**Background**

Warehouses and packing rooms move cartons and totes by hand between benches. They need a straight section of gravity roller conveyor on its own stands: unpowered, level or sloped, and joined end to end into longer lines. The maker is a sheet-metal shop with presses, a forming line and zinc plating. It has no machining cells and little welding labour, and wants few sheet gauges in stock. Output is 8,000 sections a year. This is a cheap product, and price decides most orders.

**Goals**

- Carry loads of up to 50 kg, from 254 mm (10 in) long, with at least three rollers always beneath them, also across a joint.
- Let a 20 kg tote run by itself down a 5 percent slope.
- Join to the next section from above, without tools. A fully loaded section may hang by one end on its neighbour.
- Let one person change a roller without dismantling the frame, with a hand force of 40 N at most.

**Constraints**

- The line layout fixes the length at 1,524 mm (5 ft), butted, and the clear width between the side frames at 406 mm (16 in).
- Load: 5 kN spread over the section, and 250 N on any one roller.
- Carrying height: stepless adjustment over at least 130 mm, centred on about 620 mm. Each end is set separately, for slopes of at least 5 percent.
- Width over everything: 600 mm at most, for the aisles.
- Mass without stands: 25 kg at most, for lifting by two people.
- A sideways push of 200 N at roller height must not topple or bend it. It may be anchored to the floor.
- Dry indoor use with dust, for years without lubrication.

**Design reasoning**

**What the loads ask for**

I size for 5.78 kN on the bed, or 289 N on each of twenty rollers, which leaves about 15 percent over the brief. With some 220 N of bed weight, each of four legs carries 1.5 kN. A bed hanging on its neighbour puts at most the same 1.5 kN on each of two hooks. The neighbour's legs beside that joint then carry about 1.5 + 1.6 = 3.1 kN each.

**1. Twenty rollers, in step across the joints**

A load always covers three rollers if it is three pitches long. Eighteen rollers would need exactly 254 mm, with nothing left for rounded carton corners. Nineteen would put a roller directly over the middle cross member. Twenty give a 76.2 mm pitch and need 228.6 mm. The end rollers sit half a pitch from the ends, so the pitch continues over a joint.

**2. Ball bearings in stock tube**

On a 5 percent slope a 20 kg tote has 9.8 N to drive it. Plain bushes on a 6.35 mm axle would take about 196 N × 0.2 × 6.35/34.9 = 7 N, before the carton's own rolling loss. I therefore buy pressed ball bearings, oiled and rated at 30 kg each. They press into galvanised welded tube, 34.9 × 1.2 mm, which only needs sawing square.

**3. An axle that springs out of the way**

Axles held by nuts would mean two spanners for every roller. Here the axle is plain 6.35 mm wire, standing loosely in punched 6.8 mm holes. A spring pushes it one way until staked ears meet the far bearing, so both ends stand out equally, 12.7 mm past the webs' inner faces. A 13 mm push frees one end; its last 3 mm need a pin, since only 10 mm stands outside the web. The spring gives about 1.03 N/mm and is preloaded by 8 mm, so the push ends at 21 mm × 1.03 = 22 N.

Each bearing loads the axle with 145 N, 10.6 mm from the web's middle: 145 × 10.6 / 25.1 mm³ = 61 MPa, and about 75 MPa where the stakes thin the wire.

**4. Side rails with their flanges outward**

The rail is a channel, 63.5 × 25.4 × 2.7 mm. With the flanges turned inward, each roller would lose about 20 mm at each end. Turned outward, they also shield axle ends and nuts. Between stands 1,330 mm apart the rail carries 1.97 N/mm: 1.97 × 1330² / 8 = 435 N·m, over about 5,000 mm³ at an axle hole, gives 87 MPa. When the bed hangs by one end, the span grows to 1,442 mm and the stress to about 100 MPa.

Three cross members are bolted in. A welded frame would cost labour and burn off the zinc. They lie back up between pairs of rollers, 3.6 mm from the tubes, too close for a finger to follow.

**5. A joint that drops together**

Bolted splice plates need tools. Instead, two hooks at one end drop over sleeves on a rod at the other end of the next bed. The rod sits only 15 mm from the end, so the hook reaches 32.5 mm into the next bed and comes down in front of its first axle, which begins at 34.9 mm. The rail's top flange stops 36 mm short of the end to let the hook in.

**6. Height by crossed slots**

A row of holes gives only steps. One long vertical slot is stepless, but a slipping clamp could then drop the bed through the whole range. I use nested channels with short 45° slots, slanting opposite ways in upright and lower leg, and two M10 bolts where they cross. Each crossing allows 34 mm either way and the slots repeat every 32 mm, so moving the bolts covers every height.

At 46 N·m each bolt clamps with about 25 kN. Two bolts at a friction of 0.1 hold 5 kN, against 3.1 kN at worst.

**7. Slope at the stand heads**

Each pivot top turns on one bolt and locks with a second in an arc slot. Its flange reaches inward under the rail, whose web stands 40 mm inside the upright's outer face. Beside a hanging bed that makes 3,100 N × 40 mm = 124 N·m. In 2.7 mm sheet, 190 mm wide, this gives 537 MPa, too much for mild steel; 4.5 mm plate brings it to 193 MPa, if the full width shares the load. Without a hanging bed it is about half.

A sloped bed spans less floor, so the flange has slots with 4 mm of movement each way.

**How each piece is made**

- Side rails: galvanised coil, punched flat, roll formed and cut off. Sixteen thousand a year justify the rolls, which ask for one constant section.
- Cross members and cross ties: stamped from one coil, with the flanges stopped 8 mm short of the end tabs' outer faces so that both can fold.
- Uprights: pierced, countersunk and formed in a progressive die from galvanised coil.
- Lower legs and feet: stamped in plain mild steel, welded together, then zinc plated.
- Pivot tops and hooks: stamped, tumbled to take off the edges, and plated.
- Axles: wire straightened, cut, chamfered, plated and staked. The coupling rod is cut, threaded and plated.
- Springs: coiled and stress relieved.
- Bought: bearings, washers, sleeves, rivets, bolts, nuts and printed labels.

One 2.7 mm gauge serves rails, members, ties, uprights and lower legs.

**Order of assembly**

1. Put washer and spring on the staked axle, slide the tube over and press in both bearings.
2. In a squaring jig, bolt the cross members to one rail. Lay rollers and rod in notched combs and enter them in that rail.
3. Close the bed with the second rail from the axles' sprung side, so that an axle which misses its hole gives way. Bolt up from below.
4. Fit hooks and sleeves, and tighten the rod's nuts.
5. Rivet the uprights to the ties, weld the lapped flanges and touch up with zinc-rich paint. Add lower legs, each with its label stuck on, and pivot tops.
6. On site, lower the bed onto the stands, bolt it down, set the height and anchor the feet.

**Check against the brief**

- Length and clear width: met, 1,524 and 406.4 mm.
- Three rollers under 254 mm: met; 228.6 mm is enough, also across a joint.
- Loads of 50 kg: met by calculation, with 163 N on each of three rollers, or 245 N if only two bear.
- 250 N on a roller: met by calculation, 289 N. Even at one end, 250 N stays under a bearing's 294 N and bends the axle with about 130 MPa at the stakes; soft C10C yields near 180 MPa.
- 5 kN spread: to be tested. Leg clamps have margin by calculation; the rails, at 100 MPa, have it only once the coil's order names a yield point, since DX51D guarantees none. The figure for the pivot tops assumes that their full width works. If only the upright's 76 mm did, they would see 233 MPa, or 482 MPa beside a hanging bed, against 235 MPa for S235. The true width must be worked out before release, and the plate thickened if it falls short.
- Height: met. Roller tops run from 545 to 699 mm, 154 mm in all.
- Slope: met, 154 / 1,330 = 11.6 percent. That extreme uses up the flange slots and some hole play.
- Tote running down 5 percent: to be tested. I estimate a drag of 4 to 6 N against 9.8 N.
- Roller change: met, 22 N by calculation, without friction.
- Joining from above: met.
- Hanging a fully loaded section: to be tested. The weak spots are the pivot tops beside the joint and the rod's threads, which would see 1,500 × 3.6 / 26.5 mm³ = 204 MPa without help from the sleeves, close to the 235 MPa of S235; if they bend, the rod needs a stronger steel. The end may sink about 1 mm.
- Width: met, 525 mm over the bolt ends.
- Mass: met, about 22 kg (rollers 11, rails 6.7, cross members 3.1, the rest under 1).
- Side push of 200 N: to be tested, with the feet anchored. Loose and empty, the conveyor tips at about 150 N, so anchoring is a condition of use.
- Dust and years of service: to be tested. The bearings have no rubbing seals, for low drag; a noisy roller is swapped whole. If they don't last, they must get shields that don't rub.
- Sheet gauges: three, 2.7, 4 and 4.5 mm.
- Price: not costed. That must be done before release, with the labour for eight welded joints a section.

Two dangers remain, and the conveyor can't be released before the second is dealt with. The bed can drop while the leg bolts are slack, so the instructions and a label of 30 × 120 mm, on a flange of each lower leg beside the clamps, say: "Empty the bed. Carry this end on a jack until both its legs are clamped." Nothing stops a load at the end of a line, so the last section needs an end stop that holds 50 kg arriving down the steepest slope, to be tested on the anchored stands, which take the blow. This need is missed. Over one section alone a 254 mm carton runs 1.27 m and brings up to 490 N × 1.27 m × 0.116 = 72 J; a longer line brings more. A stiff plate that gives way by 10 mm would push back with 7.2 kN on average, or 7.2 kN × 620 mm / 4 = 1.1 kN·m at each foot, far too much for 4 mm plate. Still to be worked out are the longest free run, the push along the line that the anchored stands can bear, and from these how far the stop must give. The model doesn't have the end stop or the labels yet.

design.py (build123d, millimetres) builds the pieces and their assembly, and ends with product, the parts list, where each made piece names the folder of its shop programs. Its other words: bodies: what moves as one, the first standing still; joins: how the copies of a body hold; joints: a tree, each at 0 in the pose drawn; stops: copies that meet at the end of a range; loops: pins that close a linkage; springs: their two ends; order: each copy with the way it comes from, and how far; show: about six seconds of the product at work; stands: false if it is held, hung or bolted down; mounted: what a wall, door or bench holds; carries: the load of its use; yearly: how many are made in a year; spec: the ratings, loads, sizes and flows of such a product.

FILE: design.py
"""Gravity roller conveyor, 5 ft straight section on two H-stands. The load runs along y; the hooks are at -y."""
from math import cos, degrees, radians, sin

from build123d import *


SHEET = 2.7  # 12 gauge; every bend has an inside radius of one thickness
CLEAR = {6: 6.6, 10: 11}  # clearance holes, ISO 273 medium
CORNER = 3

# Bed; heights count from the underside of the rails
BED_L, BETWEEN, BED_Z = 1524, 406.4, 574
RAIL_H, RAIL_FLANGE = 63.5, 25.4
RAIL_NOSE, RAIL_CHAMFER = 36, 20  # the top flange ends short, to let the next bed's hook down, and the web falls at 45 degrees
RAIL_CORNER = 6  # on the flanges' ends
ROLLERS, PITCH, AXLE_H = 20, 76.2, 47.6
AXLE_HOLE = 6.8  # takes a 1/4 in round axle
MEMBERS, MEMBER_PITCH = 3, 609.6
CROSS_W, CROSS_DEPTH = 70, 28  # one channel for the bed's members and the stands' ties
MEMBER_TAB_W, MEMBER_BOLTS = 56, 40
RELIEF = 8  # a channel's flanges end this far short of its tabs

# Coupling
COUPLING_INSET, COUPLING_H = 15, 20  # so near the end that a hook comes down in front of the last axle
COUPLING_HOLE = 8.4  # ISO 273 fine
HOOK_BACK, HOOK_TOP, HOOK_HEEL = 48, 18, 17  # the plate's edges, from its bolt
HOOK_T = 4
FINGER_W, FINGER_DROP, FINGER_TIP = 10, 9, 4
HOOK_PLAY = 1.5  # each side of the sleeve when the rails butt
SPACER_D, SPACER_BORE, SPACER_T = 16, 8.4, 1.6  # ISO 7089 M8; it sets the hook clear of the next bed's web
ROD_D, ROD_L, ROD_THREAD = 8, 452, 36
SLEEVE_D, SLEEVE_BORE, SLEEVE_L = 12, 8.4, 8  # the next bed's hook lies on it

# Roller
TUBE_D, TUBE_WALL = 34.9, 1.2  # 1 3/8 in x 18 gauge roller tube
AXLE_D, AXLE_L, END_CHAMFER = 6.35, 431.8, 0.8
END_PLAY = 1  # inner race to web
RACE_D, RACE_BORE, RACE_L, RACE_PROUD = 11, 6.5, 12.5, 3.5
HOUSING_D, HOUSING_FLANGE = 32.7, 34.5  # a plain seat, pressed into the tube as far as its flange
HOUSING_W, HOUSING_SHEET, HOUSING_HUB = 9.5, 0.8, 23
BALL_D, BALL_CIRCLE, BALL_PLAY = 4, 14, 0.06
STAKE_L, STAKE_T, STAKE_SPAN = 4, 1.6, 8.6
WASHER_D, WASHER_BORE, WASHER_T = 12, 6.6, 1.6  # ISO 7091 M6
SPRING_D, SPRING_WIRE, SPRING_COILS, SPRING_FREE, SPRING_FITTED = 9, 0.9, 12, 38, 30

# Stand
STAND_Y = 665  # the pivot tops end inside the bed's length, so that two sections butt
STAND_W = 490  # over the uprights
UPRIGHT_W, UPRIGHT_DEPTH, UPRIGHT_L, UPRIGHT_GAP = 76.2, 38.1, 457, 19
TOP_W, TOP_H, TOP_SKIRT, TOP_NOSE, TOP_CORNER = 190, 120, 38, 62, 10
TOP_T = 4.5  # 7 gauge: its flange carries the rail's web 40 inboard of the upright
PIVOT_DROP, ARC_R, ARC_ANGLE = 101.6, 63.5, 60
PIVOT_HOLE, ARC_W = 10.5, 12  # the arc clears the corners of the lock bolt's square neck
TOP_BOLTS, TOP_BOLT_OUT = 110, 17  # apart, and out from the rail's inner face
TOP_SLOT_W, TOP_SLOT_L = 7, 14  # a sloped bed spans less than a level one, and anchored stands can't follow it
TIE_Z, TIE_TAB_W, TIE_TAB_H = 316, 44, 28
TIE_HOLE, TIE_HOLES, TIE_HOLE_H, TIE_SINK = 6.2, 20, 15, 9.8  # the rivets are set flush outside, where the lower leg slides over them
RIVET_D, RIVET_L, RIVET_HEAD, RIVET_DOME = 6, 7, 10.5, 3.6
LEG_L, LEG_PLAY = 256, 0.5
SLOT_W, SLOT_L, SLOT_SLANT, SLOT_PITCH = 10.8, 54, 45, 32  # the width clears the largest square neck of ISO 8678, 10.58
LEG_SLOT_Z = [67 + i * SLOT_PITCH for i in range(6)]
CLAMP_Z = [LEG_SLOT_Z[2], LEG_SLOT_Z[5]]
UPRIGHT_SLOT_Z = [z + i * SLOT_PITCH for z in CLAMP_Z for i in range(2)]
LEG_HOLE, LEG_HOLE_AT = 9, (-19, 38)
FOOT_L, FOOT_W, FOOT_T, ANCHORS = 165, 50, 4, 127  # holes for M10 or 3/8 in floor anchors

# The load
TOTE_Y, TOTE_W, TOTE_L, TOTE_H, TOTE_TAPER, TOTE_WALL, TOTE_CORNER = 76, 335, 420, 340, 2.5, 3, 20
TOTE_FLUTES, TOTE_FLUTE_W, TOTE_FLUTE_DEPTH = 160, 45, 14
LID_W, LID_L, LID_H, LID_RIM, LID_SINK = 385, 490, 28, 25, 8

# DIN 6921 bolts and DIN 6923 nuts: pitch, across flats, flange, flange edge; the nuts' locking teeth are left off
FASTENERS = {6: (1, 10, 14.2, 1.1), 8: (1.25, 13, 17.9, 1.2), 10: (1.5, 15, 21.8, 1.5)}
BOLT_L, BOLT_HEAD = {6: 16, 8: 20}, {6: 6.6, 8: 8.1}
CARRIAGE = {6: (16, 14, 3.3, 2.7), 10: (20, 22, 5, 3.5)}  # ISO 8678 bolts: length, head, dome, square neck
DISC_D, DISC_BORE, DISC_T = 23, 10.5, 2.5  # DIN 6796 M10, pressed flat: it keeps a clamp nut tight, and off the thread's run-out

ROLLER_Y = [(i - (ROLLERS - 1) / 2) * PITCH for i in range(ROLLERS)]
MEMBER_Y = [(i - (MEMBERS - 1) / 2) * MEMBER_PITCH for i in range(MEMBERS)]
MEMBER_BOLT_H = CROSS_DEPTH / 2
MEMBER_BOLT_Y = [y + s * MEMBER_BOLTS / 2 for y in MEMBER_Y for s in (-1, 1)]
TOP_BOLT_Y = [e * STAND_Y + s * TOP_BOLTS / 2 for e in (-1, 1) for s in (-1, 1)]
FLANGE_HOLE_Y = TOP_BOLT_Y + [e * (BED_L - TOP_BOLTS) / 2 for e in (-1, 1)]  # two more for a stand under a joint
NOSE_OUTLINE = [(BED_L / 2 - x, RAIL_H - y) for x, y in (
    (0, 2 * SHEET + RAIL_CHAMFER), (RAIL_CHAMFER, 2 * SHEET), (RAIL_NOSE, 2 * SHEET), (RAIL_NOSE, 0), (0, 0))]
COUPLING_Y = BED_L / 2 - COUPLING_INSET
AXLE_Z = BED_Z + AXLE_H
RACE_X = BETWEEN / 2 - END_PLAY
TUBE_L = 2 * (RACE_X - RACE_PROUD - HOUSING_SHEET)
SPRING_X = RACE_L - RACE_X
WASHER_X = SPRING_X + SPRING_FITTED
STAKE_X = [WASHER_X + WASHER_T + STAKE_L / 2, RACE_X - RACE_L - STAKE_L / 2]
PIVOT_Z = BED_Z - PIVOT_DROP
UPRIGHT_Z = BED_Z - UPRIGHT_GAP - UPRIGHT_L
TOP_FLANGE = (STAND_W - BETWEEN) / 2 + TOP_T
TIE_L = STAND_W - 2 * SHEET
RUN, RISE = cos(radians(SLOT_SLANT)), sin(radians(SLOT_SLANT))
LEG_W, LEG_DEPTH = UPRIGHT_W + 2 * (SHEET + LEG_PLAY), UPRIGHT_DEPTH + SHEET
HOOK_BODY, THROAT = [2 * COUPLING_INSET + s * (SLEEVE_D / 2 + HOOK_PLAY) for s in (-1, 1)]
HOOK_OUTLINE = [  # x, y and corner radius, about the bolt
    (-HOOK_BACK, -HOOK_HEEL, CORNER), (COUPLING_INSET, -HOOK_HEEL, CORNER), (HOOK_BODY, -FINGER_DROP, CORNER),
    (HOOK_BODY, SLEEVE_D / 2, SLEEVE_D / 2), (THROAT, SLEEVE_D / 2, SLEEVE_D / 2),
    (THROAT, -FINGER_DROP, FINGER_TIP), (THROAT + FINGER_W, -FINGER_DROP, FINGER_TIP),
    (THROAT + FINGER_W, HOOK_TOP, FINGER_W), (-HOOK_BACK, HOOK_TOP, CORNER)]

ON_EDGE = (Align.CENTER, Align.MIN)
UP = (Align.CENTER, Align.CENTER, Align.MIN)
DOWN = (Align.CENTER, Align.CENTER, Align.MAX)


def channel_section(width, depth, t):
    """A formed U, its back on the x axis."""
    with BuildSketch() as section:
        RectangleRounded(width, 2 * depth, 2 * t, align=ON_EDGE)
        offset(amount=-t, mode=Mode.SUBTRACT)
        Rectangle(width, depth, align=ON_EDGE, mode=Mode.INTERSECT)
    return section.sketch


def make_side_rail():
    with BuildPart() as rail:
        with BuildSketch(Plane.YZ):
            with Locations((RAIL_H / 2, 0)):
                add(channel_section(RAIL_H, RAIL_FLANGE, SHEET))
        extrude(amount=BED_L / 2, both=True)
        with BuildSketch():
            Polygon(NOSE_OUTLINE, align=None)
        nose = extrude(amount=RAIL_FLANGE, mode=Mode.SUBTRACT)
        mirror(nose, about=Plane.YZ, mode=Mode.SUBTRACT)
        fillet(rail.edges().filter_by(Axis.Y).group_by(Axis.Z)[-1], RAIL_CORNER)
        with Locations([(y, AXLE_H) for y in ROLLER_Y]):
            Hole(AXLE_HOLE / 2)
        with Locations([(y, MEMBER_BOLT_H) for y in MEMBER_BOLT_Y]):
            Hole(CLEAR[6] / 2)
        with Locations((-COUPLING_Y, COUPLING_H), (COUPLING_Y, COUPLING_H)):
            Hole(COUPLING_HOLE / 2)
        with BuildSketch(Plane.XZ):
            with Locations([(y, TOP_BOLT_OUT) for y in FLANGE_HOLE_Y]):
                Rectangle(CLEAR[6], CLEAR[6])  # takes a rail bolt's square neck
        extrude(amount=-SHEET, mode=Mode.SUBTRACT)
    return rail.part


def make_cross_member():
    """It is fitted back up: it sheds dirt, takes no finger under a roller, and its bolts are reached from below."""
    with BuildPart() as member:
        with BuildSketch(Plane.YZ):
            add(channel_section(CROSS_W, CROSS_DEPTH, SHEET))
        extrude(amount=BETWEEN / 2 - RELIEF, both=True)
        with BuildSketch(Plane.XZ):  # end tabs
            add(channel_section(BETWEEN, CROSS_DEPTH, SHEET))
        extrude(amount=MEMBER_TAB_W / 2, both=True)
        fillet(member.edges().filter_by(Axis.X).group_by(Axis.Z)[-1].group_by(SortBy.LENGTH)[0], CORNER)
        with BuildSketch(Plane.YZ):
            with Locations((0, MEMBER_BOLT_H)), GridLocations(MEMBER_BOLTS, 0, 2, 1):
                Circle(CLEAR[6] / 2)
        extrude(amount=BETWEEN / 2, both=True, mode=Mode.SUBTRACT)
    return member.part


def make_hook():
    """Its long heel bears on the rail's lower flange when the bed hangs on it."""
    with BuildPart() as hook:
        with BuildSketch() as outline:
            Polygon([(x, y) for x, y, _ in HOOK_OUTLINE], align=None)
            for x, y, radius in HOOK_OUTLINE:
                fillet(outline.vertices().sort_by_distance((x, y, 0))[0], radius)
            Circle(COUPLING_HOLE / 2, mode=Mode.SUBTRACT)
        extrude(amount=HOOK_T)
    return hook.part


def make_coupling_rod():
    """M8 x 1.25 at both ends."""
    with BuildPart() as rod:
        Cylinder(ROD_D / 2, ROD_L)
        chamfer(rod.edges().filter_by(GeomType.CIRCLE), END_CHAMFER)
    return rod.part


def ring(outside, bore, length):
    with BuildPart() as body:
        with BuildSketch():
            Circle(outside / 2)
            Circle(bore / 2, mode=Mode.SUBTRACT)
        extrude(amount=length)
    return body.part


def make_roller_tube():
    return ring(TUBE_D, TUBE_D - 2 * TUBE_WALL, TUBE_L)


def make_axle_spring():
    return ring(SPRING_D, SPRING_D - 2 * SPRING_WIRE, SPRING_FITTED)


def make_axle(staked=True):
    with BuildPart() as axle:
        Cylinder(AXLE_D / 2, AXLE_L)
        chamfer(axle.edges().filter_by(GeomType.CIRCLE), END_CHAMFER)
        if staked:  # two pairs of ears pinched up from the wire
            with Locations([(0, 0, x) for x in STAKE_X]):
                Box(STAKE_SPAN, STAKE_T, STAKE_L)
                with GridLocations(AXLE_D, 2 * STAKE_T, 2, 2):
                    Box(STAKE_T, STAKE_T, STAKE_L, mode=Mode.SUBTRACT)
    return axle.part


def make_bearing_race():
    """Inner race for a 1/4 in axle with its row of balls; the outer end is at z = 0."""
    with BuildPart() as race:
        Cylinder(RACE_D / 2, RACE_L, align=UP)
        with Locations((0, 0, RACE_PROUD + HOUSING_W / 2)):
            Torus(BALL_CIRCLE / 2, BALL_D / 2)
        Hole(RACE_BORE / 2)
    return race.part


def make_bearing_housing():
    """Pressed cup for 1 3/8 in x 18 gauge tube; the flange's outer face is at z = 0."""
    with BuildPart() as housing:
        Cylinder(HOUSING_D / 2, HOUSING_W, align=UP)
        chamfer(housing.edges().sort_by(Axis.Z)[-1], HOUSING_SHEET)
        Cylinder(HOUSING_FLANGE / 2, HOUSING_SHEET, align=UP)
        Cylinder(HOUSING_D / 2 - HOUSING_SHEET, HOUSING_W - 2 * HOUSING_SHEET, align=UP, mode=Mode.SUBTRACT)
        Cylinder(HOUSING_HUB / 2, HOUSING_W, align=UP)
        with Locations((0, 0, HOUSING_W / 2)):
            Torus(BALL_CIRCLE / 2, BALL_D / 2 + BALL_PLAY, mode=Mode.SUBTRACT)
        Hole(RACE_D / 2 + BALL_PLAY)
    return housing.part


def make_pivot_top():
    """About its pivot hole; the flange turns inward under the rail."""
    with BuildPart() as top:
        with BuildSketch(Plane.YZ):
            with Locations((PIVOT_DROP - TOP_SKIRT, 0)):
                add(channel_section(2 * TOP_SKIRT, TOP_FLANGE, TOP_T))
                Rectangle(TOP_SKIRT, TOP_FLANGE, align=Align.MIN, mode=Mode.INTERSECT)
        extrude(amount=TOP_W / 2, both=True)
        with BuildSketch():
            with Locations((0, PIVOT_DROP)):
                Polygon((-TOP_W / 2, -TOP_SKIRT), (-TOP_NOSE / 2, -TOP_H), (TOP_NOSE / 2, -TOP_H), (TOP_W / 2, -TOP_SKIRT), align=None)
        extrude(amount=TOP_T)
        fillet(top.edges().filter_by(Axis.Z).sort_by(Axis.Y)[:4], TOP_CORNER)
        fillet(top.edges().filter_by(Axis.Y).group_by(Axis.Z)[-1], CORNER)
        with BuildSketch():
            with BuildLine(mode=Mode.PRIVATE):
                arc = CenterArc((0, 0), ARC_R, 90 - ARC_ANGLE / 2, ARC_ANGLE)
            SlotArc(arc, ARC_W)
            Rectangle(SLOT_W, SLOT_W)  # takes the pivot bolt's square neck
        extrude(amount=TOP_T, mode=Mode.SUBTRACT)
        with BuildSketch(Plane.XZ.offset(-PIVOT_DROP)):
            with Locations((0, TOP_FLANGE - TOP_BOLT_OUT)), GridLocations(TOP_BOLTS, 0, 2, 1):
                SlotOverall(TOP_SLOT_L, TOP_SLOT_W)
        extrude(amount=TOP_T, mode=Mode.SUBTRACT)
    return top.part


def make_upright():
    """y is the height above the floor."""
    with BuildPart() as upright:
        with BuildSketch(Plane.XZ.offset(-UPRIGHT_Z)):
            add(channel_section(UPRIGHT_W, UPRIGHT_DEPTH, SHEET))
        extrude(amount=-UPRIGHT_L)
        with BuildSketch():
            with Locations([(0, z) for z in UPRIGHT_SLOT_Z]):
                SlotCenterToCenter(SLOT_L, SLOT_W, rotation=SLOT_SLANT)
            with Locations((0, PIVOT_Z)):
                Circle(PIVOT_HOLE / 2)
            with Locations((0, PIVOT_Z + ARC_R)):
                Rectangle(SLOT_W, SLOT_W)  # takes the lock bolt's square neck
        extrude(amount=SHEET, mode=Mode.SUBTRACT)
        with Locations(Pos(0, TIE_Z + TIE_HOLE_H) * Rot(X=180)), GridLocations(TIE_HOLES, 0, 2, 1):
            CounterSinkHole(TIE_HOLE / 2, TIE_SINK / 2, counter_sink_angle=90)
    return upright.part


def make_lower_leg():
    """y is the height above the floor. Its slots cross those of the upright."""
    with BuildPart() as leg:
        with BuildSketch(Plane.XZ.offset(-FOOT_T)):
            add(channel_section(LEG_W, LEG_DEPTH, SHEET))
        extrude(amount=-LEG_L)
        with BuildSketch():
            with Locations([(0, z) for z in LEG_SLOT_Z]):
                SlotCenterToCenter(SLOT_L, SLOT_W, rotation=-SLOT_SLANT)
            with Locations(LEG_HOLE_AT):
                Circle(LEG_HOLE / 2)
        extrude(amount=SHEET, mode=Mode.SUBTRACT)
    return leg.part


def make_foot():
    with BuildPart() as foot:
        with BuildSketch():
            RectangleRounded(FOOT_W, FOOT_L, CORNER)
            with GridLocations(0, ANCHORS, 1, 2):
                Circle(CLEAR[10] / 2, mode=Mode.SUBTRACT)
        extrude(amount=FOOT_T)
    return foot.part


def make_cross_tie():
    """The flanges point to +z and lap those of the uprights; the end tabs point the other way."""
    with BuildPart() as tie:
        with BuildSketch(Plane.YZ):
            add(channel_section(CROSS_W, CROSS_DEPTH, SHEET))
        extrude(amount=TIE_L / 2 - RELIEF, both=True)
        with BuildSketch(Plane.XZ):
            with Locations((0, SHEET)):
                add(channel_section(TIE_L, TIE_TAB_H + SHEET, SHEET), rotation=180)
        extrude(amount=TIE_TAB_W / 2, both=True)
        fillet(tie.edges().filter_by(Axis.X).group_by(Axis.Z)[0], CORNER)
        with BuildSketch(Plane.YZ):
            with Locations((0, -TIE_HOLE_H)), GridLocations(TIE_HOLES, 0, 2, 1):
                Circle(TIE_HOLE / 2)
        extrude(amount=TIE_L / 2, both=True, mode=Mode.SUBTRACT)
    return tie.part


def flanged_hexagon(d, height):
    _, flats, flange, edge = FASTENERS[d]
    with BuildPart() as head:
        with BuildSketch():
            RegularPolygon(flats / 2, 6, major_radius=False, rotation=30)
        extrude(amount=height)
        Cone(flats / 2 + height, 0.47 * flats, height, align=UP, mode=Mode.INTERSECT)
        Cylinder(flange / 2, edge, align=UP)
        with Locations((0, 0, edge)):
            Cone(flange / 2, 0.47 * flats, edge, align=UP)
    return head.part


def make_bolt(d):
    with BuildPart() as bolt:
        Cylinder(d / 2, BOLT_L[d], align=DOWN)
        chamfer(bolt.edges().sort_by(Axis.Z)[0], END_CHAMFER)
        add(flanged_hexagon(d, BOLT_HEAD[d]))
    return bolt.part


def round_head(d, height):
    radius = (d**2 / 4 + height**2) / (2 * height)
    with BuildPart() as head:
        with Locations((0, 0, height - radius)):
            Sphere(radius)
        split(bisect_by=Plane.XY)
    return head.part


def make_tie_rivet():
    """As set, with its tail upset into the upright's countersink."""
    with BuildPart() as rivet:
        add(round_head(RIVET_HEAD, RIVET_DOME))
        Cylinder(RIVET_D / 2, 2 * SHEET, align=DOWN)
        with Locations((0, 0, -2 * SHEET)):
            Cone(TIE_SINK / 2, RIVET_D / 2, (TIE_SINK - RIVET_D) / 2, align=UP)
    return rivet.part


def make_carriage_bolt(d):
    length, head, dome, neck = CARRIAGE[d]
    with BuildPart() as bolt:
        add(round_head(head, dome))
        Box(d, d, neck, align=DOWN)
        Cylinder(d / 2, length, align=DOWN)
        chamfer(bolt.edges().sort_by(Axis.Z)[0], END_CHAMFER)
    return bolt.part


def make_nut(d):
    with BuildPart() as nut:
        add(flanged_hexagon(d, d))
        Hole(d / 2)
    return nut.part


def make_tote():
    with BuildPart() as tote:
        for wall, mode in ((0, Mode.ADD), (TOTE_WALL, Mode.SUBTRACT)):
            for z in (wall, TOTE_H):
                grow = z * sin(radians(TOTE_TAPER)) - wall
                with BuildSketch(Plane.XY.offset(z)):
                    RectangleRounded(TOTE_W + 2 * grow, TOTE_L + 2 * grow, TOTE_CORNER - wall)
                    with GridLocations(TOTE_FLUTES, TOTE_L + 2 * grow, 2, 2):
                        Rectangle(TOTE_FLUTE_W + 2 * wall, 2 * TOTE_FLUTE_DEPTH, mode=Mode.SUBTRACT)
            loft(ruled=True, mode=mode)
    return tote.part


def make_tote_lid():
    """It lies on the tote's rim at z = 0."""
    with BuildPart() as lid:
        with BuildSketch(Plane.XY.offset(LID_SINK + TOTE_WALL)):
            RectangleRounded(LID_W, LID_L, TOTE_CORNER)
        extrude(amount=-LID_H)
        for z, rim, depth in ((LID_SINK + TOTE_WALL, LID_RIM, LID_SINK), (0, TOTE_WALL, LID_H)):
            with BuildSketch(Plane.XY.offset(z)):
                RectangleRounded(LID_W - 2 * rim, LID_L - 2 * rim, TOTE_CORNER - TOTE_WALL)
            extrude(amount=-depth, mode=Mode.SUBTRACT)
    return lid.part


def across(x, y, z, way):
    """A place whose z axis lies across the conveyor, toward +x or -x, and whose y axis points up."""
    return Plane((x, y, z), x_dir=(0, way, 0), z_dir=(way, 0, 0)).location


SIDES = (-1, 1)
CORNERS = [(s, e * STAND_Y) for e in SIDES for s in SIDES]
WEB_X, POST_X = BETWEEN / 2, STAND_W / 2  # a rail's inner face, an upright's outer face
HOOK_X = WEB_X + SHEET + SPACER_T + HOOK_T / 2
TOTE_Z = AXLE_Z + TUBE_D / 2

if __name__ == "__main__":
    rail, member, hook, rod = make_side_rail(), make_cross_member(), make_hook(), make_coupling_rod()
    tube, axle, spring = make_roller_tube(), make_axle(), make_axle_spring()
    race, housing = make_bearing_race(), make_bearing_housing()
    top, upright, leg, foot, tie = make_pivot_top(), make_upright(), make_lower_leg(), make_foot(), make_cross_tie()
    washer, spacer, sleeve = ring(WASHER_D, WASHER_BORE, WASHER_T), ring(SPACER_D, SPACER_BORE, SPACER_T), ring(SLEEVE_D, SLEEVE_BORE, SLEEVE_L)
    carriage = {d: make_carriage_bolt(d) for d in CARRIAGE}
    bolt, nut = {d: make_bolt(d) for d in BOLT_HEAD}, {d: make_nut(d) for d in FASTENERS}
    rivet, disc = make_tie_rivet(), ring(DISC_D, DISC_BORE, DISC_T)
    assembly = Compound(children=[
        *[across(s * WEB_X, 0, BED_Z, s) * rail for s in SIDES],  # Side rail
        *[Pos(0, y, BED_Z + CROSS_DEPTH) * Rot(X=180) * member for y in MEMBER_Y],  # Cross member
        *[across(s * (WEB_X - SHEET), y, BED_Z + MEMBER_BOLT_H, -s) * bolt[6] for s in SIDES for y in MEMBER_BOLT_Y],  # Member bolt
        *[across(s * (WEB_X + SHEET), y, BED_Z + MEMBER_BOLT_H, s) * nut[6] for s in SIDES for y in MEMBER_BOLT_Y],  # Member nut
        *[across(s * (WEB_X + SHEET), -COUPLING_Y, BED_Z + COUPLING_H, s) * spacer for s in SIDES],  # Hook washer
        *[across(s * HOOK_X + HOOK_T / 2, -COUPLING_Y, BED_Z + COUPLING_H, -1) * hook for s in SIDES],  # Hook
        *[across(s * WEB_X, -COUPLING_Y, BED_Z + COUPLING_H, -s) * bolt[8] for s in SIDES],  # Hook bolt
        *[across(s * (HOOK_X + HOOK_T / 2), -COUPLING_Y, BED_Z + COUPLING_H, s) * nut[8] for s in SIDES],  # Hook nut
        across(0, COUPLING_Y, BED_Z + COUPLING_H, 1) * rod,  # Coupling rod-1
        *[across(s * (WEB_X + SHEET), COUPLING_Y, BED_Z + COUPLING_H, s) * sleeve for s in SIDES],  # Rod sleeve
        *[across(s * WEB_X, COUPLING_Y, BED_Z + COUPLING_H, -s) * nut[8] for s in SIDES],  # Rod nut
        *[across(s * (WEB_X + SHEET + SLEEVE_L), COUPLING_Y, BED_Z + COUPLING_H, s) * nut[8] for s in SIDES],  # Rod nut
        *[across(-TUBE_L / 2, y, AXLE_Z, 1) * tube for y in ROLLER_Y],  # Roller tube
        *[across(0, y, AXLE_Z, 1) * axle for y in ROLLER_Y],  # Axle
        *[across(SPRING_X, y, AXLE_Z, 1) * spring for y in ROLLER_Y],  # Axle spring
        *[across(WASHER_X, y, AXLE_Z, 1) * washer for y in ROLLER_Y],  # Axle washer
        *[across(s * RACE_X, y, AXLE_Z, -s) * race for y in ROLLER_Y for s in SIDES],  # Bearing inner race
        *[across(s * (RACE_X - RACE_PROUD), y, AXLE_Z, -s) * housing for y in ROLLER_Y for s in SIDES],  # Bearing housing
        *[across(s * (POST_X + TOP_T), y, PIVOT_Z, -s) * top for s, y in CORNERS],  # Pivot top
        *[Pos(s * (WEB_X + TOP_BOLT_OUT), y, BED_Z + SHEET) * carriage[6] for s in SIDES for y in TOP_BOLT_Y],  # Rail bolt
        *[Pos(s * (WEB_X + TOP_BOLT_OUT), y, BED_Z - TOP_T) * Rot(X=180) * nut[6] for s in SIDES for y in TOP_BOLT_Y],  # Rail nut
        *[across(s * POST_X, y, 0, -s) * upright for s, y in CORNERS],  # Upright
        *[across(s * (POST_X + TOP_T), y, PIVOT_Z, s) * carriage[10] for s, y in CORNERS],  # Pivot bolt
        *[across(s * (POST_X - SHEET), y, PIVOT_Z, -s) * nut[10] for s, y in CORNERS],  # Pivot nut
        *[across(s * (POST_X - SHEET), y, PIVOT_Z + ARC_R, -s) * carriage[10] for s, y in CORNERS],  # Lock bolt
        *[across(s * (POST_X + TOP_T), y, PIVOT_Z + ARC_R, s) * nut[10] for s, y in CORNERS],  # Lock nut
        *[Pos(0, e * STAND_Y, TIE_Z) * Rot(X=180) * tie for e in SIDES],  # Cross tie
        *[across(s * (POST_X - 2 * SHEET), y + e * TIE_HOLES / 2, TIE_Z + TIE_HOLE_H, -s) * rivet for s, y in CORNERS for e in SIDES],  # Tie rivet
        *[across(s * (POST_X + SHEET), y, 0, -s) * leg for s, y in CORNERS],  # Lower leg
        *[Pos(s * (POST_X + SHEET - LEG_DEPTH / 2), y, 0) * foot for s, y in CORNERS],  # Foot
        *[across(s * (POST_X - SHEET), y, z, -s) * Rot(Z=SLOT_SLANT) * carriage[10] for s, y in CORNERS for z in CLAMP_Z],  # Clamp bolt
        *[across(s * (POST_X + SHEET), y, z, s) * disc for s, y in CORNERS for z in CLAMP_Z],  # Clamp washer
        *[across(s * (POST_X + SHEET + DISC_T), y, z, s) * nut[10] for s, y in CORNERS for z in CLAMP_Z],  # Clamp nut
        Pos(0, TOTE_Y, TOTE_Z) * make_tote(),  # Tote-1
        Pos(0, TOTE_Y, TOTE_Z + TOTE_H) * make_tote_lid(),  # Tote lid-1
    ])


def made(folder, material="galvanised steel DX51D", **more):
    return {"folder": folder, "material": material, "finish": "zinc steel", **more}


def bought(name, grams, **more):
    return {"bought": name, "material": "steel", "finish": "zinc steel", "grams": grams, **more}


def thread(male, d, start, end):
    return {"male": male, "d": d, "pitch": FASTENERS[d][0], "from": [0, 0, start], "to": [0, 0, end]}


def flange_bolt(d, grams):
    return bought(f"hex flange bolt M{d} x {BOLT_L[d]}, class 8.8, zinc plated, DIN 6921", grams, threads=[thread(True, d, -2 * FASTENERS[d][0], -BOLT_L[d])])


def carriage_bolt(d, grams):
    length, _, _, neck = CARRIAGE[d]
    return bought(f"short-neck carriage bolt M{d} x {length}, class 8.8, zinc plated, ISO 8678", grams, threads=[thread(True, d, -neck - 2 * FASTENERS[d][0], -length)])


def flange_nut(d, grams, face="serrated"):
    return bought(f"{face} flange nut M{d}, class 8, zinc plated, DIN 6923", grams, threads=[thread(False, d, 0, d)])


def copies(name, count, k=1):
    """The k-th set of so many copies."""
    return [f"{name}-{count * (k - 1) + i + 1}" for i in range(count)]


def sideways(names, side, travel=30):
    return {"put": names, "from": [side, 0, 0], "travel": travel}


def vertical(names, side, travel=30):
    return {"put": names, "from": [0, 0, side], "travel": travel}


BEARING = "flanged press-in conveyor ball bearing for 1 3/8 in x 18 gauge tube, 1/4 in round bore, unground, oiled, rated 30 kg"
BED_RATING = 5780  # N, 1,300 lb spread evenly
ROLLER_RATING = BED_RATING / ROLLERS  # 65 lb, half of what its two bearings are rated for
HOOK_LOAD = 1500  # N, a quarter of the fully loaded bed, when its end hangs on the next one
SIDE_PUSH = 200  # N, a hand against the bed
AXLE_STROKE = SPRING_FITTED - (SPRING_COILS + 2) * SPRING_WIRE  # to the closed spring, whose unground ends stop it one wire sooner
AXLE_FREE = 13  # the push that clears the web; to take a roller out, the last 3 of it are given through a pin
HEIGHT_RUN = [FOOT_T - UPRIGHT_Z, 60]  # from the upright standing on the foot to a high setting that still takes two bolts
TILT = 28.4  # each way, to the ends of the arc slots; two stands of this size use 6.6 of it
TAKE_UP = (TOP_SLOT_L - 6) / 2  # each way, of an M6 rail bolt in its slot
UNBOLT = 25  # a clamp bolt's way out
UNSCREW = 360 * (UNBOLT + CARRIAGE[10][0]) / FASTENERS[10][0]
TOTE_RUN = [e * (BED_L - TOTE_L) / 2 - TOTE_Y for e in SIDES]  # to the bed's ends; there is no stop, and a load runs on to the next bed
ROLL = -degrees(2 / TUBE_D)  # degrees of a roller for each mm of the tote
BED = {"Side rail": 2, "Cross member": MEMBERS, "Member bolt": 4 * MEMBERS, "Member nut": 4 * MEMBERS, "Hook": 2, "Hook bolt": 2, "Hook nut": 2,
       "Hook washer": 2, "Coupling rod": 1, "Rod sleeve": 2, "Rod nut": 4, "Pivot top": 2, "Pivot bolt": 2, "Pivot nut": 2, "Rail bolt": 8, "Rail nut": 8,
       "Axle spring": ROLLERS, "Bearing inner race": 2 * ROLLERS}  # these two ride on the axles and float with their rollers' end play

bodies = {"legs": [], "bed": [c for name, count in BED.items() for c in copies(name, count)], "tote": ["Tote-1", "Tote lid-1"],
          "far tops": [c for name in ("Pivot top", "Pivot bolt", "Pivot nut") for c in copies(name, 2, 2)]}
joins = [["Tote lid-1", "Tote-1", "rests"]]
joints, stops, loops, springs, order = [], [], [], [], []


def members_bolted(k, side):
    return [{"put": copies("Member bolt", 2 * MEMBERS, k), "path": [[-side * 20, 0, 0], [0, 0, -60]]}, sideways(copies("Member nut", 2 * MEMBERS, k), side)]


def nuts_off(k, share=1):
    return {f"nut {n}": share * UNSCREW for n in range(4 * k - 3, 4 * k + 1)}


def bolts_out(k, share=1):
    return {f"bolts {n}": share * UNBOLT for n in (2 * k - 1, 2 * k)}


for k, (s, y) in enumerate(CORNERS, 1):  # two bolts clamp each leg where its slots cross those of the upright
    bodies[f"bolts {k}"] = copies("Clamp bolt", 2, k)
    joins += [[f"Foot-{k}", f"Lower leg-{k}", "weld"],  # MIG fillets, before plating
              *[[name, f"Upright-{k}", "stake"] for name in copies("Tie rivet", 2, k)],
              [f"Cross tie-{(k + 1) // 2}", f"Upright-{k}", "weld"]]  # MIG fillets on the lapped flanges against sway, touched up with zinc-rich paint
    joints += [{"name": f"bolts {k}", "type": "slide", "on": f"stand {(k + 1) // 2}", "moves": f"bolts {k}", "at": [s * POST_X, y, CLAMP_Z[0]], "axis": [-s, 0, 0],
                "range": [0, UNBOLT], "comes_out": True, "after": nuts_off((k + 1) // 2)}]
    for n, z in enumerate(CLAMP_Z, 2 * k - 1):
        bodies[f"nut {n}"] = [f"Clamp nut-{n}", f"Clamp washer-{n}"]
        joints += [{"name": f"nut {n}", "type": "screw", "on": f"bolts {k}", "moves": f"nut {n}", "at": [s * POST_X, y, z], "axis": [s, 0, 0],
                    "pitch": FASTENERS[10][0], "range": [0, UNSCREW], "comes_out": True}]
    order += [{"group": f"leg {k}", "steps": [{"put": [f"Foot-{k}"]}, vertical([f"Lower leg-{k}"], 1)]}]

for k, e in enumerate(SIDES, 1):
    bodies[f"stand {k}"] = [f"Cross tie-{k}", *copies("Upright", 2, k), *copies("Tie rivet", 4, k), *copies("Lock bolt", 2, k), *copies("Lock nut", 2, k)]
    # The bed is held up meanwhile. Each leg is set and clamped by itself, and within 34 either way its bolts need only be slackened
    joints += [{"name": f"height {k}", "type": "slide", "on": "legs", "moves": f"stand {k}", "at": [0, e * STAND_Y, CLAMP_Z[0]], "axis": [0, 0, 1],
                "range": HEIGHT_RUN, "comes_out": True, "after": nuts_off(k) | bolts_out(k), "holds_by": [f"Lower leg-{2 * k}", f"Upright-{2 * k}"]}]
    stops += [{"joint": f"height {k}", "at": HEIGHT_RUN[0], "between": [f"Upright-{2 * k}", f"Foot-{2 * k}"]}]
    steps = [{"put": [f"Cross tie-{k}"]}, *[sideways([f"Upright-{n}"], s, 50) for n, s in enumerate(SIDES, 2 * k - 1)]]
    for n, s in enumerate(SIDES, 2 * k - 1):
        steps += [
            sideways(copies("Tie rivet", 2, n), -s), sideways([f"@leg {n}"], s, 50), sideways([f"Pivot top-{n}"], s, 50), sideways([f"Pivot bolt-{n}"], s),
            {"put": [*copies("Clamp bolt", 2, n), f"Lock bolt-{n}", f"Pivot nut-{n}"], "path": [[-s * 80, 0, 0], [0, 150, 0]]},
            sideways(copies("Clamp washer", 2, n), s), sideways([*copies("Clamp nut", 2, n), f"Lock nut-{n}"], s)]
    order += [{"group": f"stand {k}", "steps": steps}]

joints += [  # unequal heights slope the bed on its pivot bolts; the tote only lies on the rollers
    {"name": "slope", "type": "hinge", "on": "stand 1", "moves": "bed", "at": [0, -STAND_Y, PIVOT_Z], "axis": [1, 0, 0], "range": [-TILT, TILT],
     "holds_by": ["Pivot top-2", "Upright-2"]},  # all four tops hold, by pivot and lock nuts that are slackened first
    {"name": "take-up", "type": "slide", "on": "bed", "moves": "far tops", "at": [0, STAND_Y, BED_Z], "axis": [0, 1, 0], "range": [-TAKE_UP, TAKE_UP],
     "holds_by": ["Pivot top-4", "Side rail-2"]},  # the near tops have the same slots
    {"name": "convey", "type": "slide", "on": "bed", "moves": "tote", "at": [0, TOTE_Y, TOTE_Z], "axis": [0, 1, 0], "range": TOTE_RUN, "loose": True}]
stops += [{"joint": "take-up", "at": e * TAKE_UP, "between": ["Pivot top-4", "Rail bolt-8"]} for e in SIDES]
loops += [{"between": ["stand 2", "far tops"], "at": [0, STAND_Y, PIVOT_Z], "axis": [1, 0, 0]}]

for k, y in enumerate(ROLLER_Y, 1):  # rollers, each on its sprung axle
    housings, races = copies("Bearing housing", 2, k), copies("Bearing inner race", 2, k)
    bodies[f"roller {k}"] = [f"Roller tube-{k}", *housings]
    bodies[f"axle {k}"] = [f"Axle-{k}", f"Axle washer-{k}"]
    joins += [[name, f"Roller tube-{k}", "press"] for name in housings]
    joints += [
        {"name": f"roll {k}", "type": "hinge", "on": "bed", "moves": f"roller {k}", "at": [0, y, AXLE_Z], "axis": [1, 0, 0]},
        {"name": f"release {k}", "type": "slide", "on": "bed", "moves": f"axle {k}", "at": [0, y, AXLE_Z], "axis": [-1, 0, 0], "range": [0, AXLE_STROKE]}]
    stops += [{"joint": f"release {k}", "at": 0, "between": [f"Axle-{k}", races[1]]}]
    springs += [{"copy": f"Axle spring-{k}", "from": ["bed", [SPRING_X, y, AXLE_Z]], "to": [f"axle {k}", [WASHER_X, y, AXLE_Z]]}]
    order += [{"group": f"roller {k}", "steps": [
        {"put": [f"Axle-{k}"]}, sideways([f"Axle washer-{k}"], -1, 70), sideways([f"Axle spring-{k}"], -1, 70), sideways([f"Roller tube-{k}"], -1, AXLE_L),
        *[sideways([outer, inner], s, 40) for s, outer, inner in zip(SIDES, housings, races)]]}]

# The bed is built in a squaring jig, whose two notched combs hold rollers and rod level at their pitch. The second rail comes from
# the axles' sprung side: one that misses its hole gives way, and snaps in when its roller is nudged. That rail's bolts go in from below.
order += [
    {"group": "rod", "steps": [{"put": ["Coupling rod-1"]}, sideways(["Rod nut-1"], -1, 40), sideways(["Rod nut-2"], 1, 40)]},
    {"put": ["Side rail-1"]}, sideways(copies("Cross member", MEMBERS), 1), *members_bolted(1, -1),
    sideways(["@rod"], 1), *[sideways([f"@roller {k + 1}"], 1) for k in range(ROLLERS)], sideways(["Side rail-2"], 1), *members_bolted(2, 1)]
for k, s in enumerate(SIDES, 1):
    order += [
        {"put": [f"Hook bolt-{k}"], "path": [[-s * 20, 0, 0], [0, 0, -60]]}, sideways([f"Hook washer-{k}", f"Rod sleeve-{k}"], s), sideways([f"Hook-{k}"], s),
        sideways([f"Hook nut-{k}", f"Rod nut-{k + 2}"], s)]
order += [vertical(["@stand 1"], -1), vertical(["@stand 2"], -1)]  # on site the bed is lowered onto the stands
for k, s in enumerate(SIDES, 1):
    order += [{"put": copies("Rail bolt", 4, k), "path": [[0, 0, 20], [s * 60, 0, 0]]}, {"put": copies("Rail nut", 4, k), "path": [[0, 0, -150], [s * 80, 0, 0]]}]
order += [vertical(["Tote-1"], 1), vertical(["Tote lid-1"], 1)]


def passed(y, run):
    """How much of the tote's base, from its middle, has gone over the roller at y."""
    return min(max(TOTE_Y + run - y, -TOTE_L / 2), TOTE_L / 2)


def conveyed(start, end, seconds, power=1, steps=6):
    """The tote's run, steady or (power 2) gathering speed; each roller turns while the tote is over it."""
    for i in range(1, steps + 1):
        run = start + (end - start) * (i / steps) ** power
        turns = {f"roll {k}": ROLL * (passed(y, run) - passed(y, 0)) for k, y in enumerate(ROLLER_Y, 1)}  # by its friction, and they coast on
        yield {"move": {"convey": run, **turns}, "seconds": seconds / steps, "steady": True}


product = {
    "name": "Gravity roller conveyor, straight section on two stands",
    "yearly": 8000,
    "pieces": {
        "Side rail": made("side_rail"), "Cross member": made("cross_member"), "Hook": made("hook", "structural steel S355"),
        "Coupling rod": made("coupling_rod", "mild steel S235", threads=[thread(True, ROD_D, s * ROD_L / 2, s * (ROD_L / 2 - ROD_THREAD)) for s in SIDES]),
        "Roller tube": made("roller_tube"), "Axle": made("axle", "cold-heading steel C10C"),
        "Axle spring": made("axle_spring", "spring steel", finish="blackened steel"),
        "Pivot top": made("pivot_top", "mild steel S235"), "Upright": made("upright"), "Cross tie": made("cross_tie"),
        "Lower leg": made("lower_leg", "mild steel S235"), "Foot": made("foot", "mild steel S235"),
        "Bearing inner race": bought(BEARING, 8), "Bearing housing": bought(BEARING, 17),
        "Axle washer": bought(f"plain washer {WASHER_BORE} x {WASHER_D} x {WASHER_T}, zinc plated, ISO 7091", 1), "Hook washer": {"bought": "ISO7089 M8"},
        "Rod sleeve": bought(f"steel spacer sleeve {SLEEVE_BORE} x {SLEEVE_D} x {SLEEVE_L}, zinc plated", 3.6),
        "Member bolt": flange_bolt(6, 8.2), "Rail bolt": carriage_bolt(6, 5.5), **dict.fromkeys(("Member nut", "Rail nut"), flange_nut(6, 3.8)),
        "Hook bolt": flange_bolt(8, 17), **dict.fromkeys(("Hook nut", "Rod nut"), flange_nut(8, 7.9)),
        **dict.fromkeys(("Pivot bolt", "Lock bolt", "Clamp bolt"), carriage_bolt(10, 21)), **dict.fromkeys(("Pivot nut", "Lock nut"), flange_nut(10, 13)),
        "Clamp nut": flange_nut(10, 13, "plain"), "Clamp washer": bought("conical spring washer M10, zinc flake, DIN 6796", 6.5),
        "Tie rivet": bought(f"solid round-head rivet {RIVET_D} x {RIVET_L}, steel, zinc plated", 3, set=True),
        "Tote": bought("storage tote, 50 litres", 1600, material="PP", finish="#1f3f9a plastic", prop=True),
        "Tote lid": bought("lid for a 50 litre tote", 500, material="PP", finish="#1f3f9a plastic", prop=True)},
    "bodies": bodies, "joins": joins, "joints": joints, "stops": stops, "loops": loops, "springs": springs, "order": order,
    "show": [
        *conveyed(0, TOTE_RUN[0], 1.5),
        *[{"move": move, "seconds": 0.4} for move in (nuts_off(2), bolts_out(2), {"height 1": 0, "height 2": -SLOT_PITCH}, bolts_out(2, 0), nuts_off(2, 0))],
        *conveyed(TOTE_RUN[0], 0, 3, power=2)],
    "carries": [{"on": copies("Roller tube", ROLLERS), "newtons": BED_RATING}],
    "stands": False, "mounted": copies("Foot", 4),  # in use the feet are anchored to the floor: loose and empty, it tips at a side push of 150 N
    "spec": {
        "size": [1557, 525, None], "grams": 39000,  # with the tote
        "loads": [{"on": "Roller tube-5", "newtons": ROLLER_RATING, "way": [0, 0, -1]},
                  {"on": "Hook-2", "newtons": HOOK_LOAD, "way": [0, 0, 1], "at": [HOOK_X, COUPLING_Y - BED_L, BED_Z + COUPLING_H + SLEEVE_D / 2]},
                  {"on": "Rod sleeve-2", "newtons": HOOK_LOAD, "way": [0, 0, -1]},
                  {"on": "Side rail-1", "newtons": SIDE_PUSH, "way": [1, 0, 0], "at": [-WEB_X - SHEET, STAND_Y, AXLE_Z]}],
        "work": [{"drive": "release 1", "by": "finger", "out": "release 1", "travel": AXLE_FREE}],
        "mates": [["Foot-1", f"holes {ANCHORS}"]]},
}
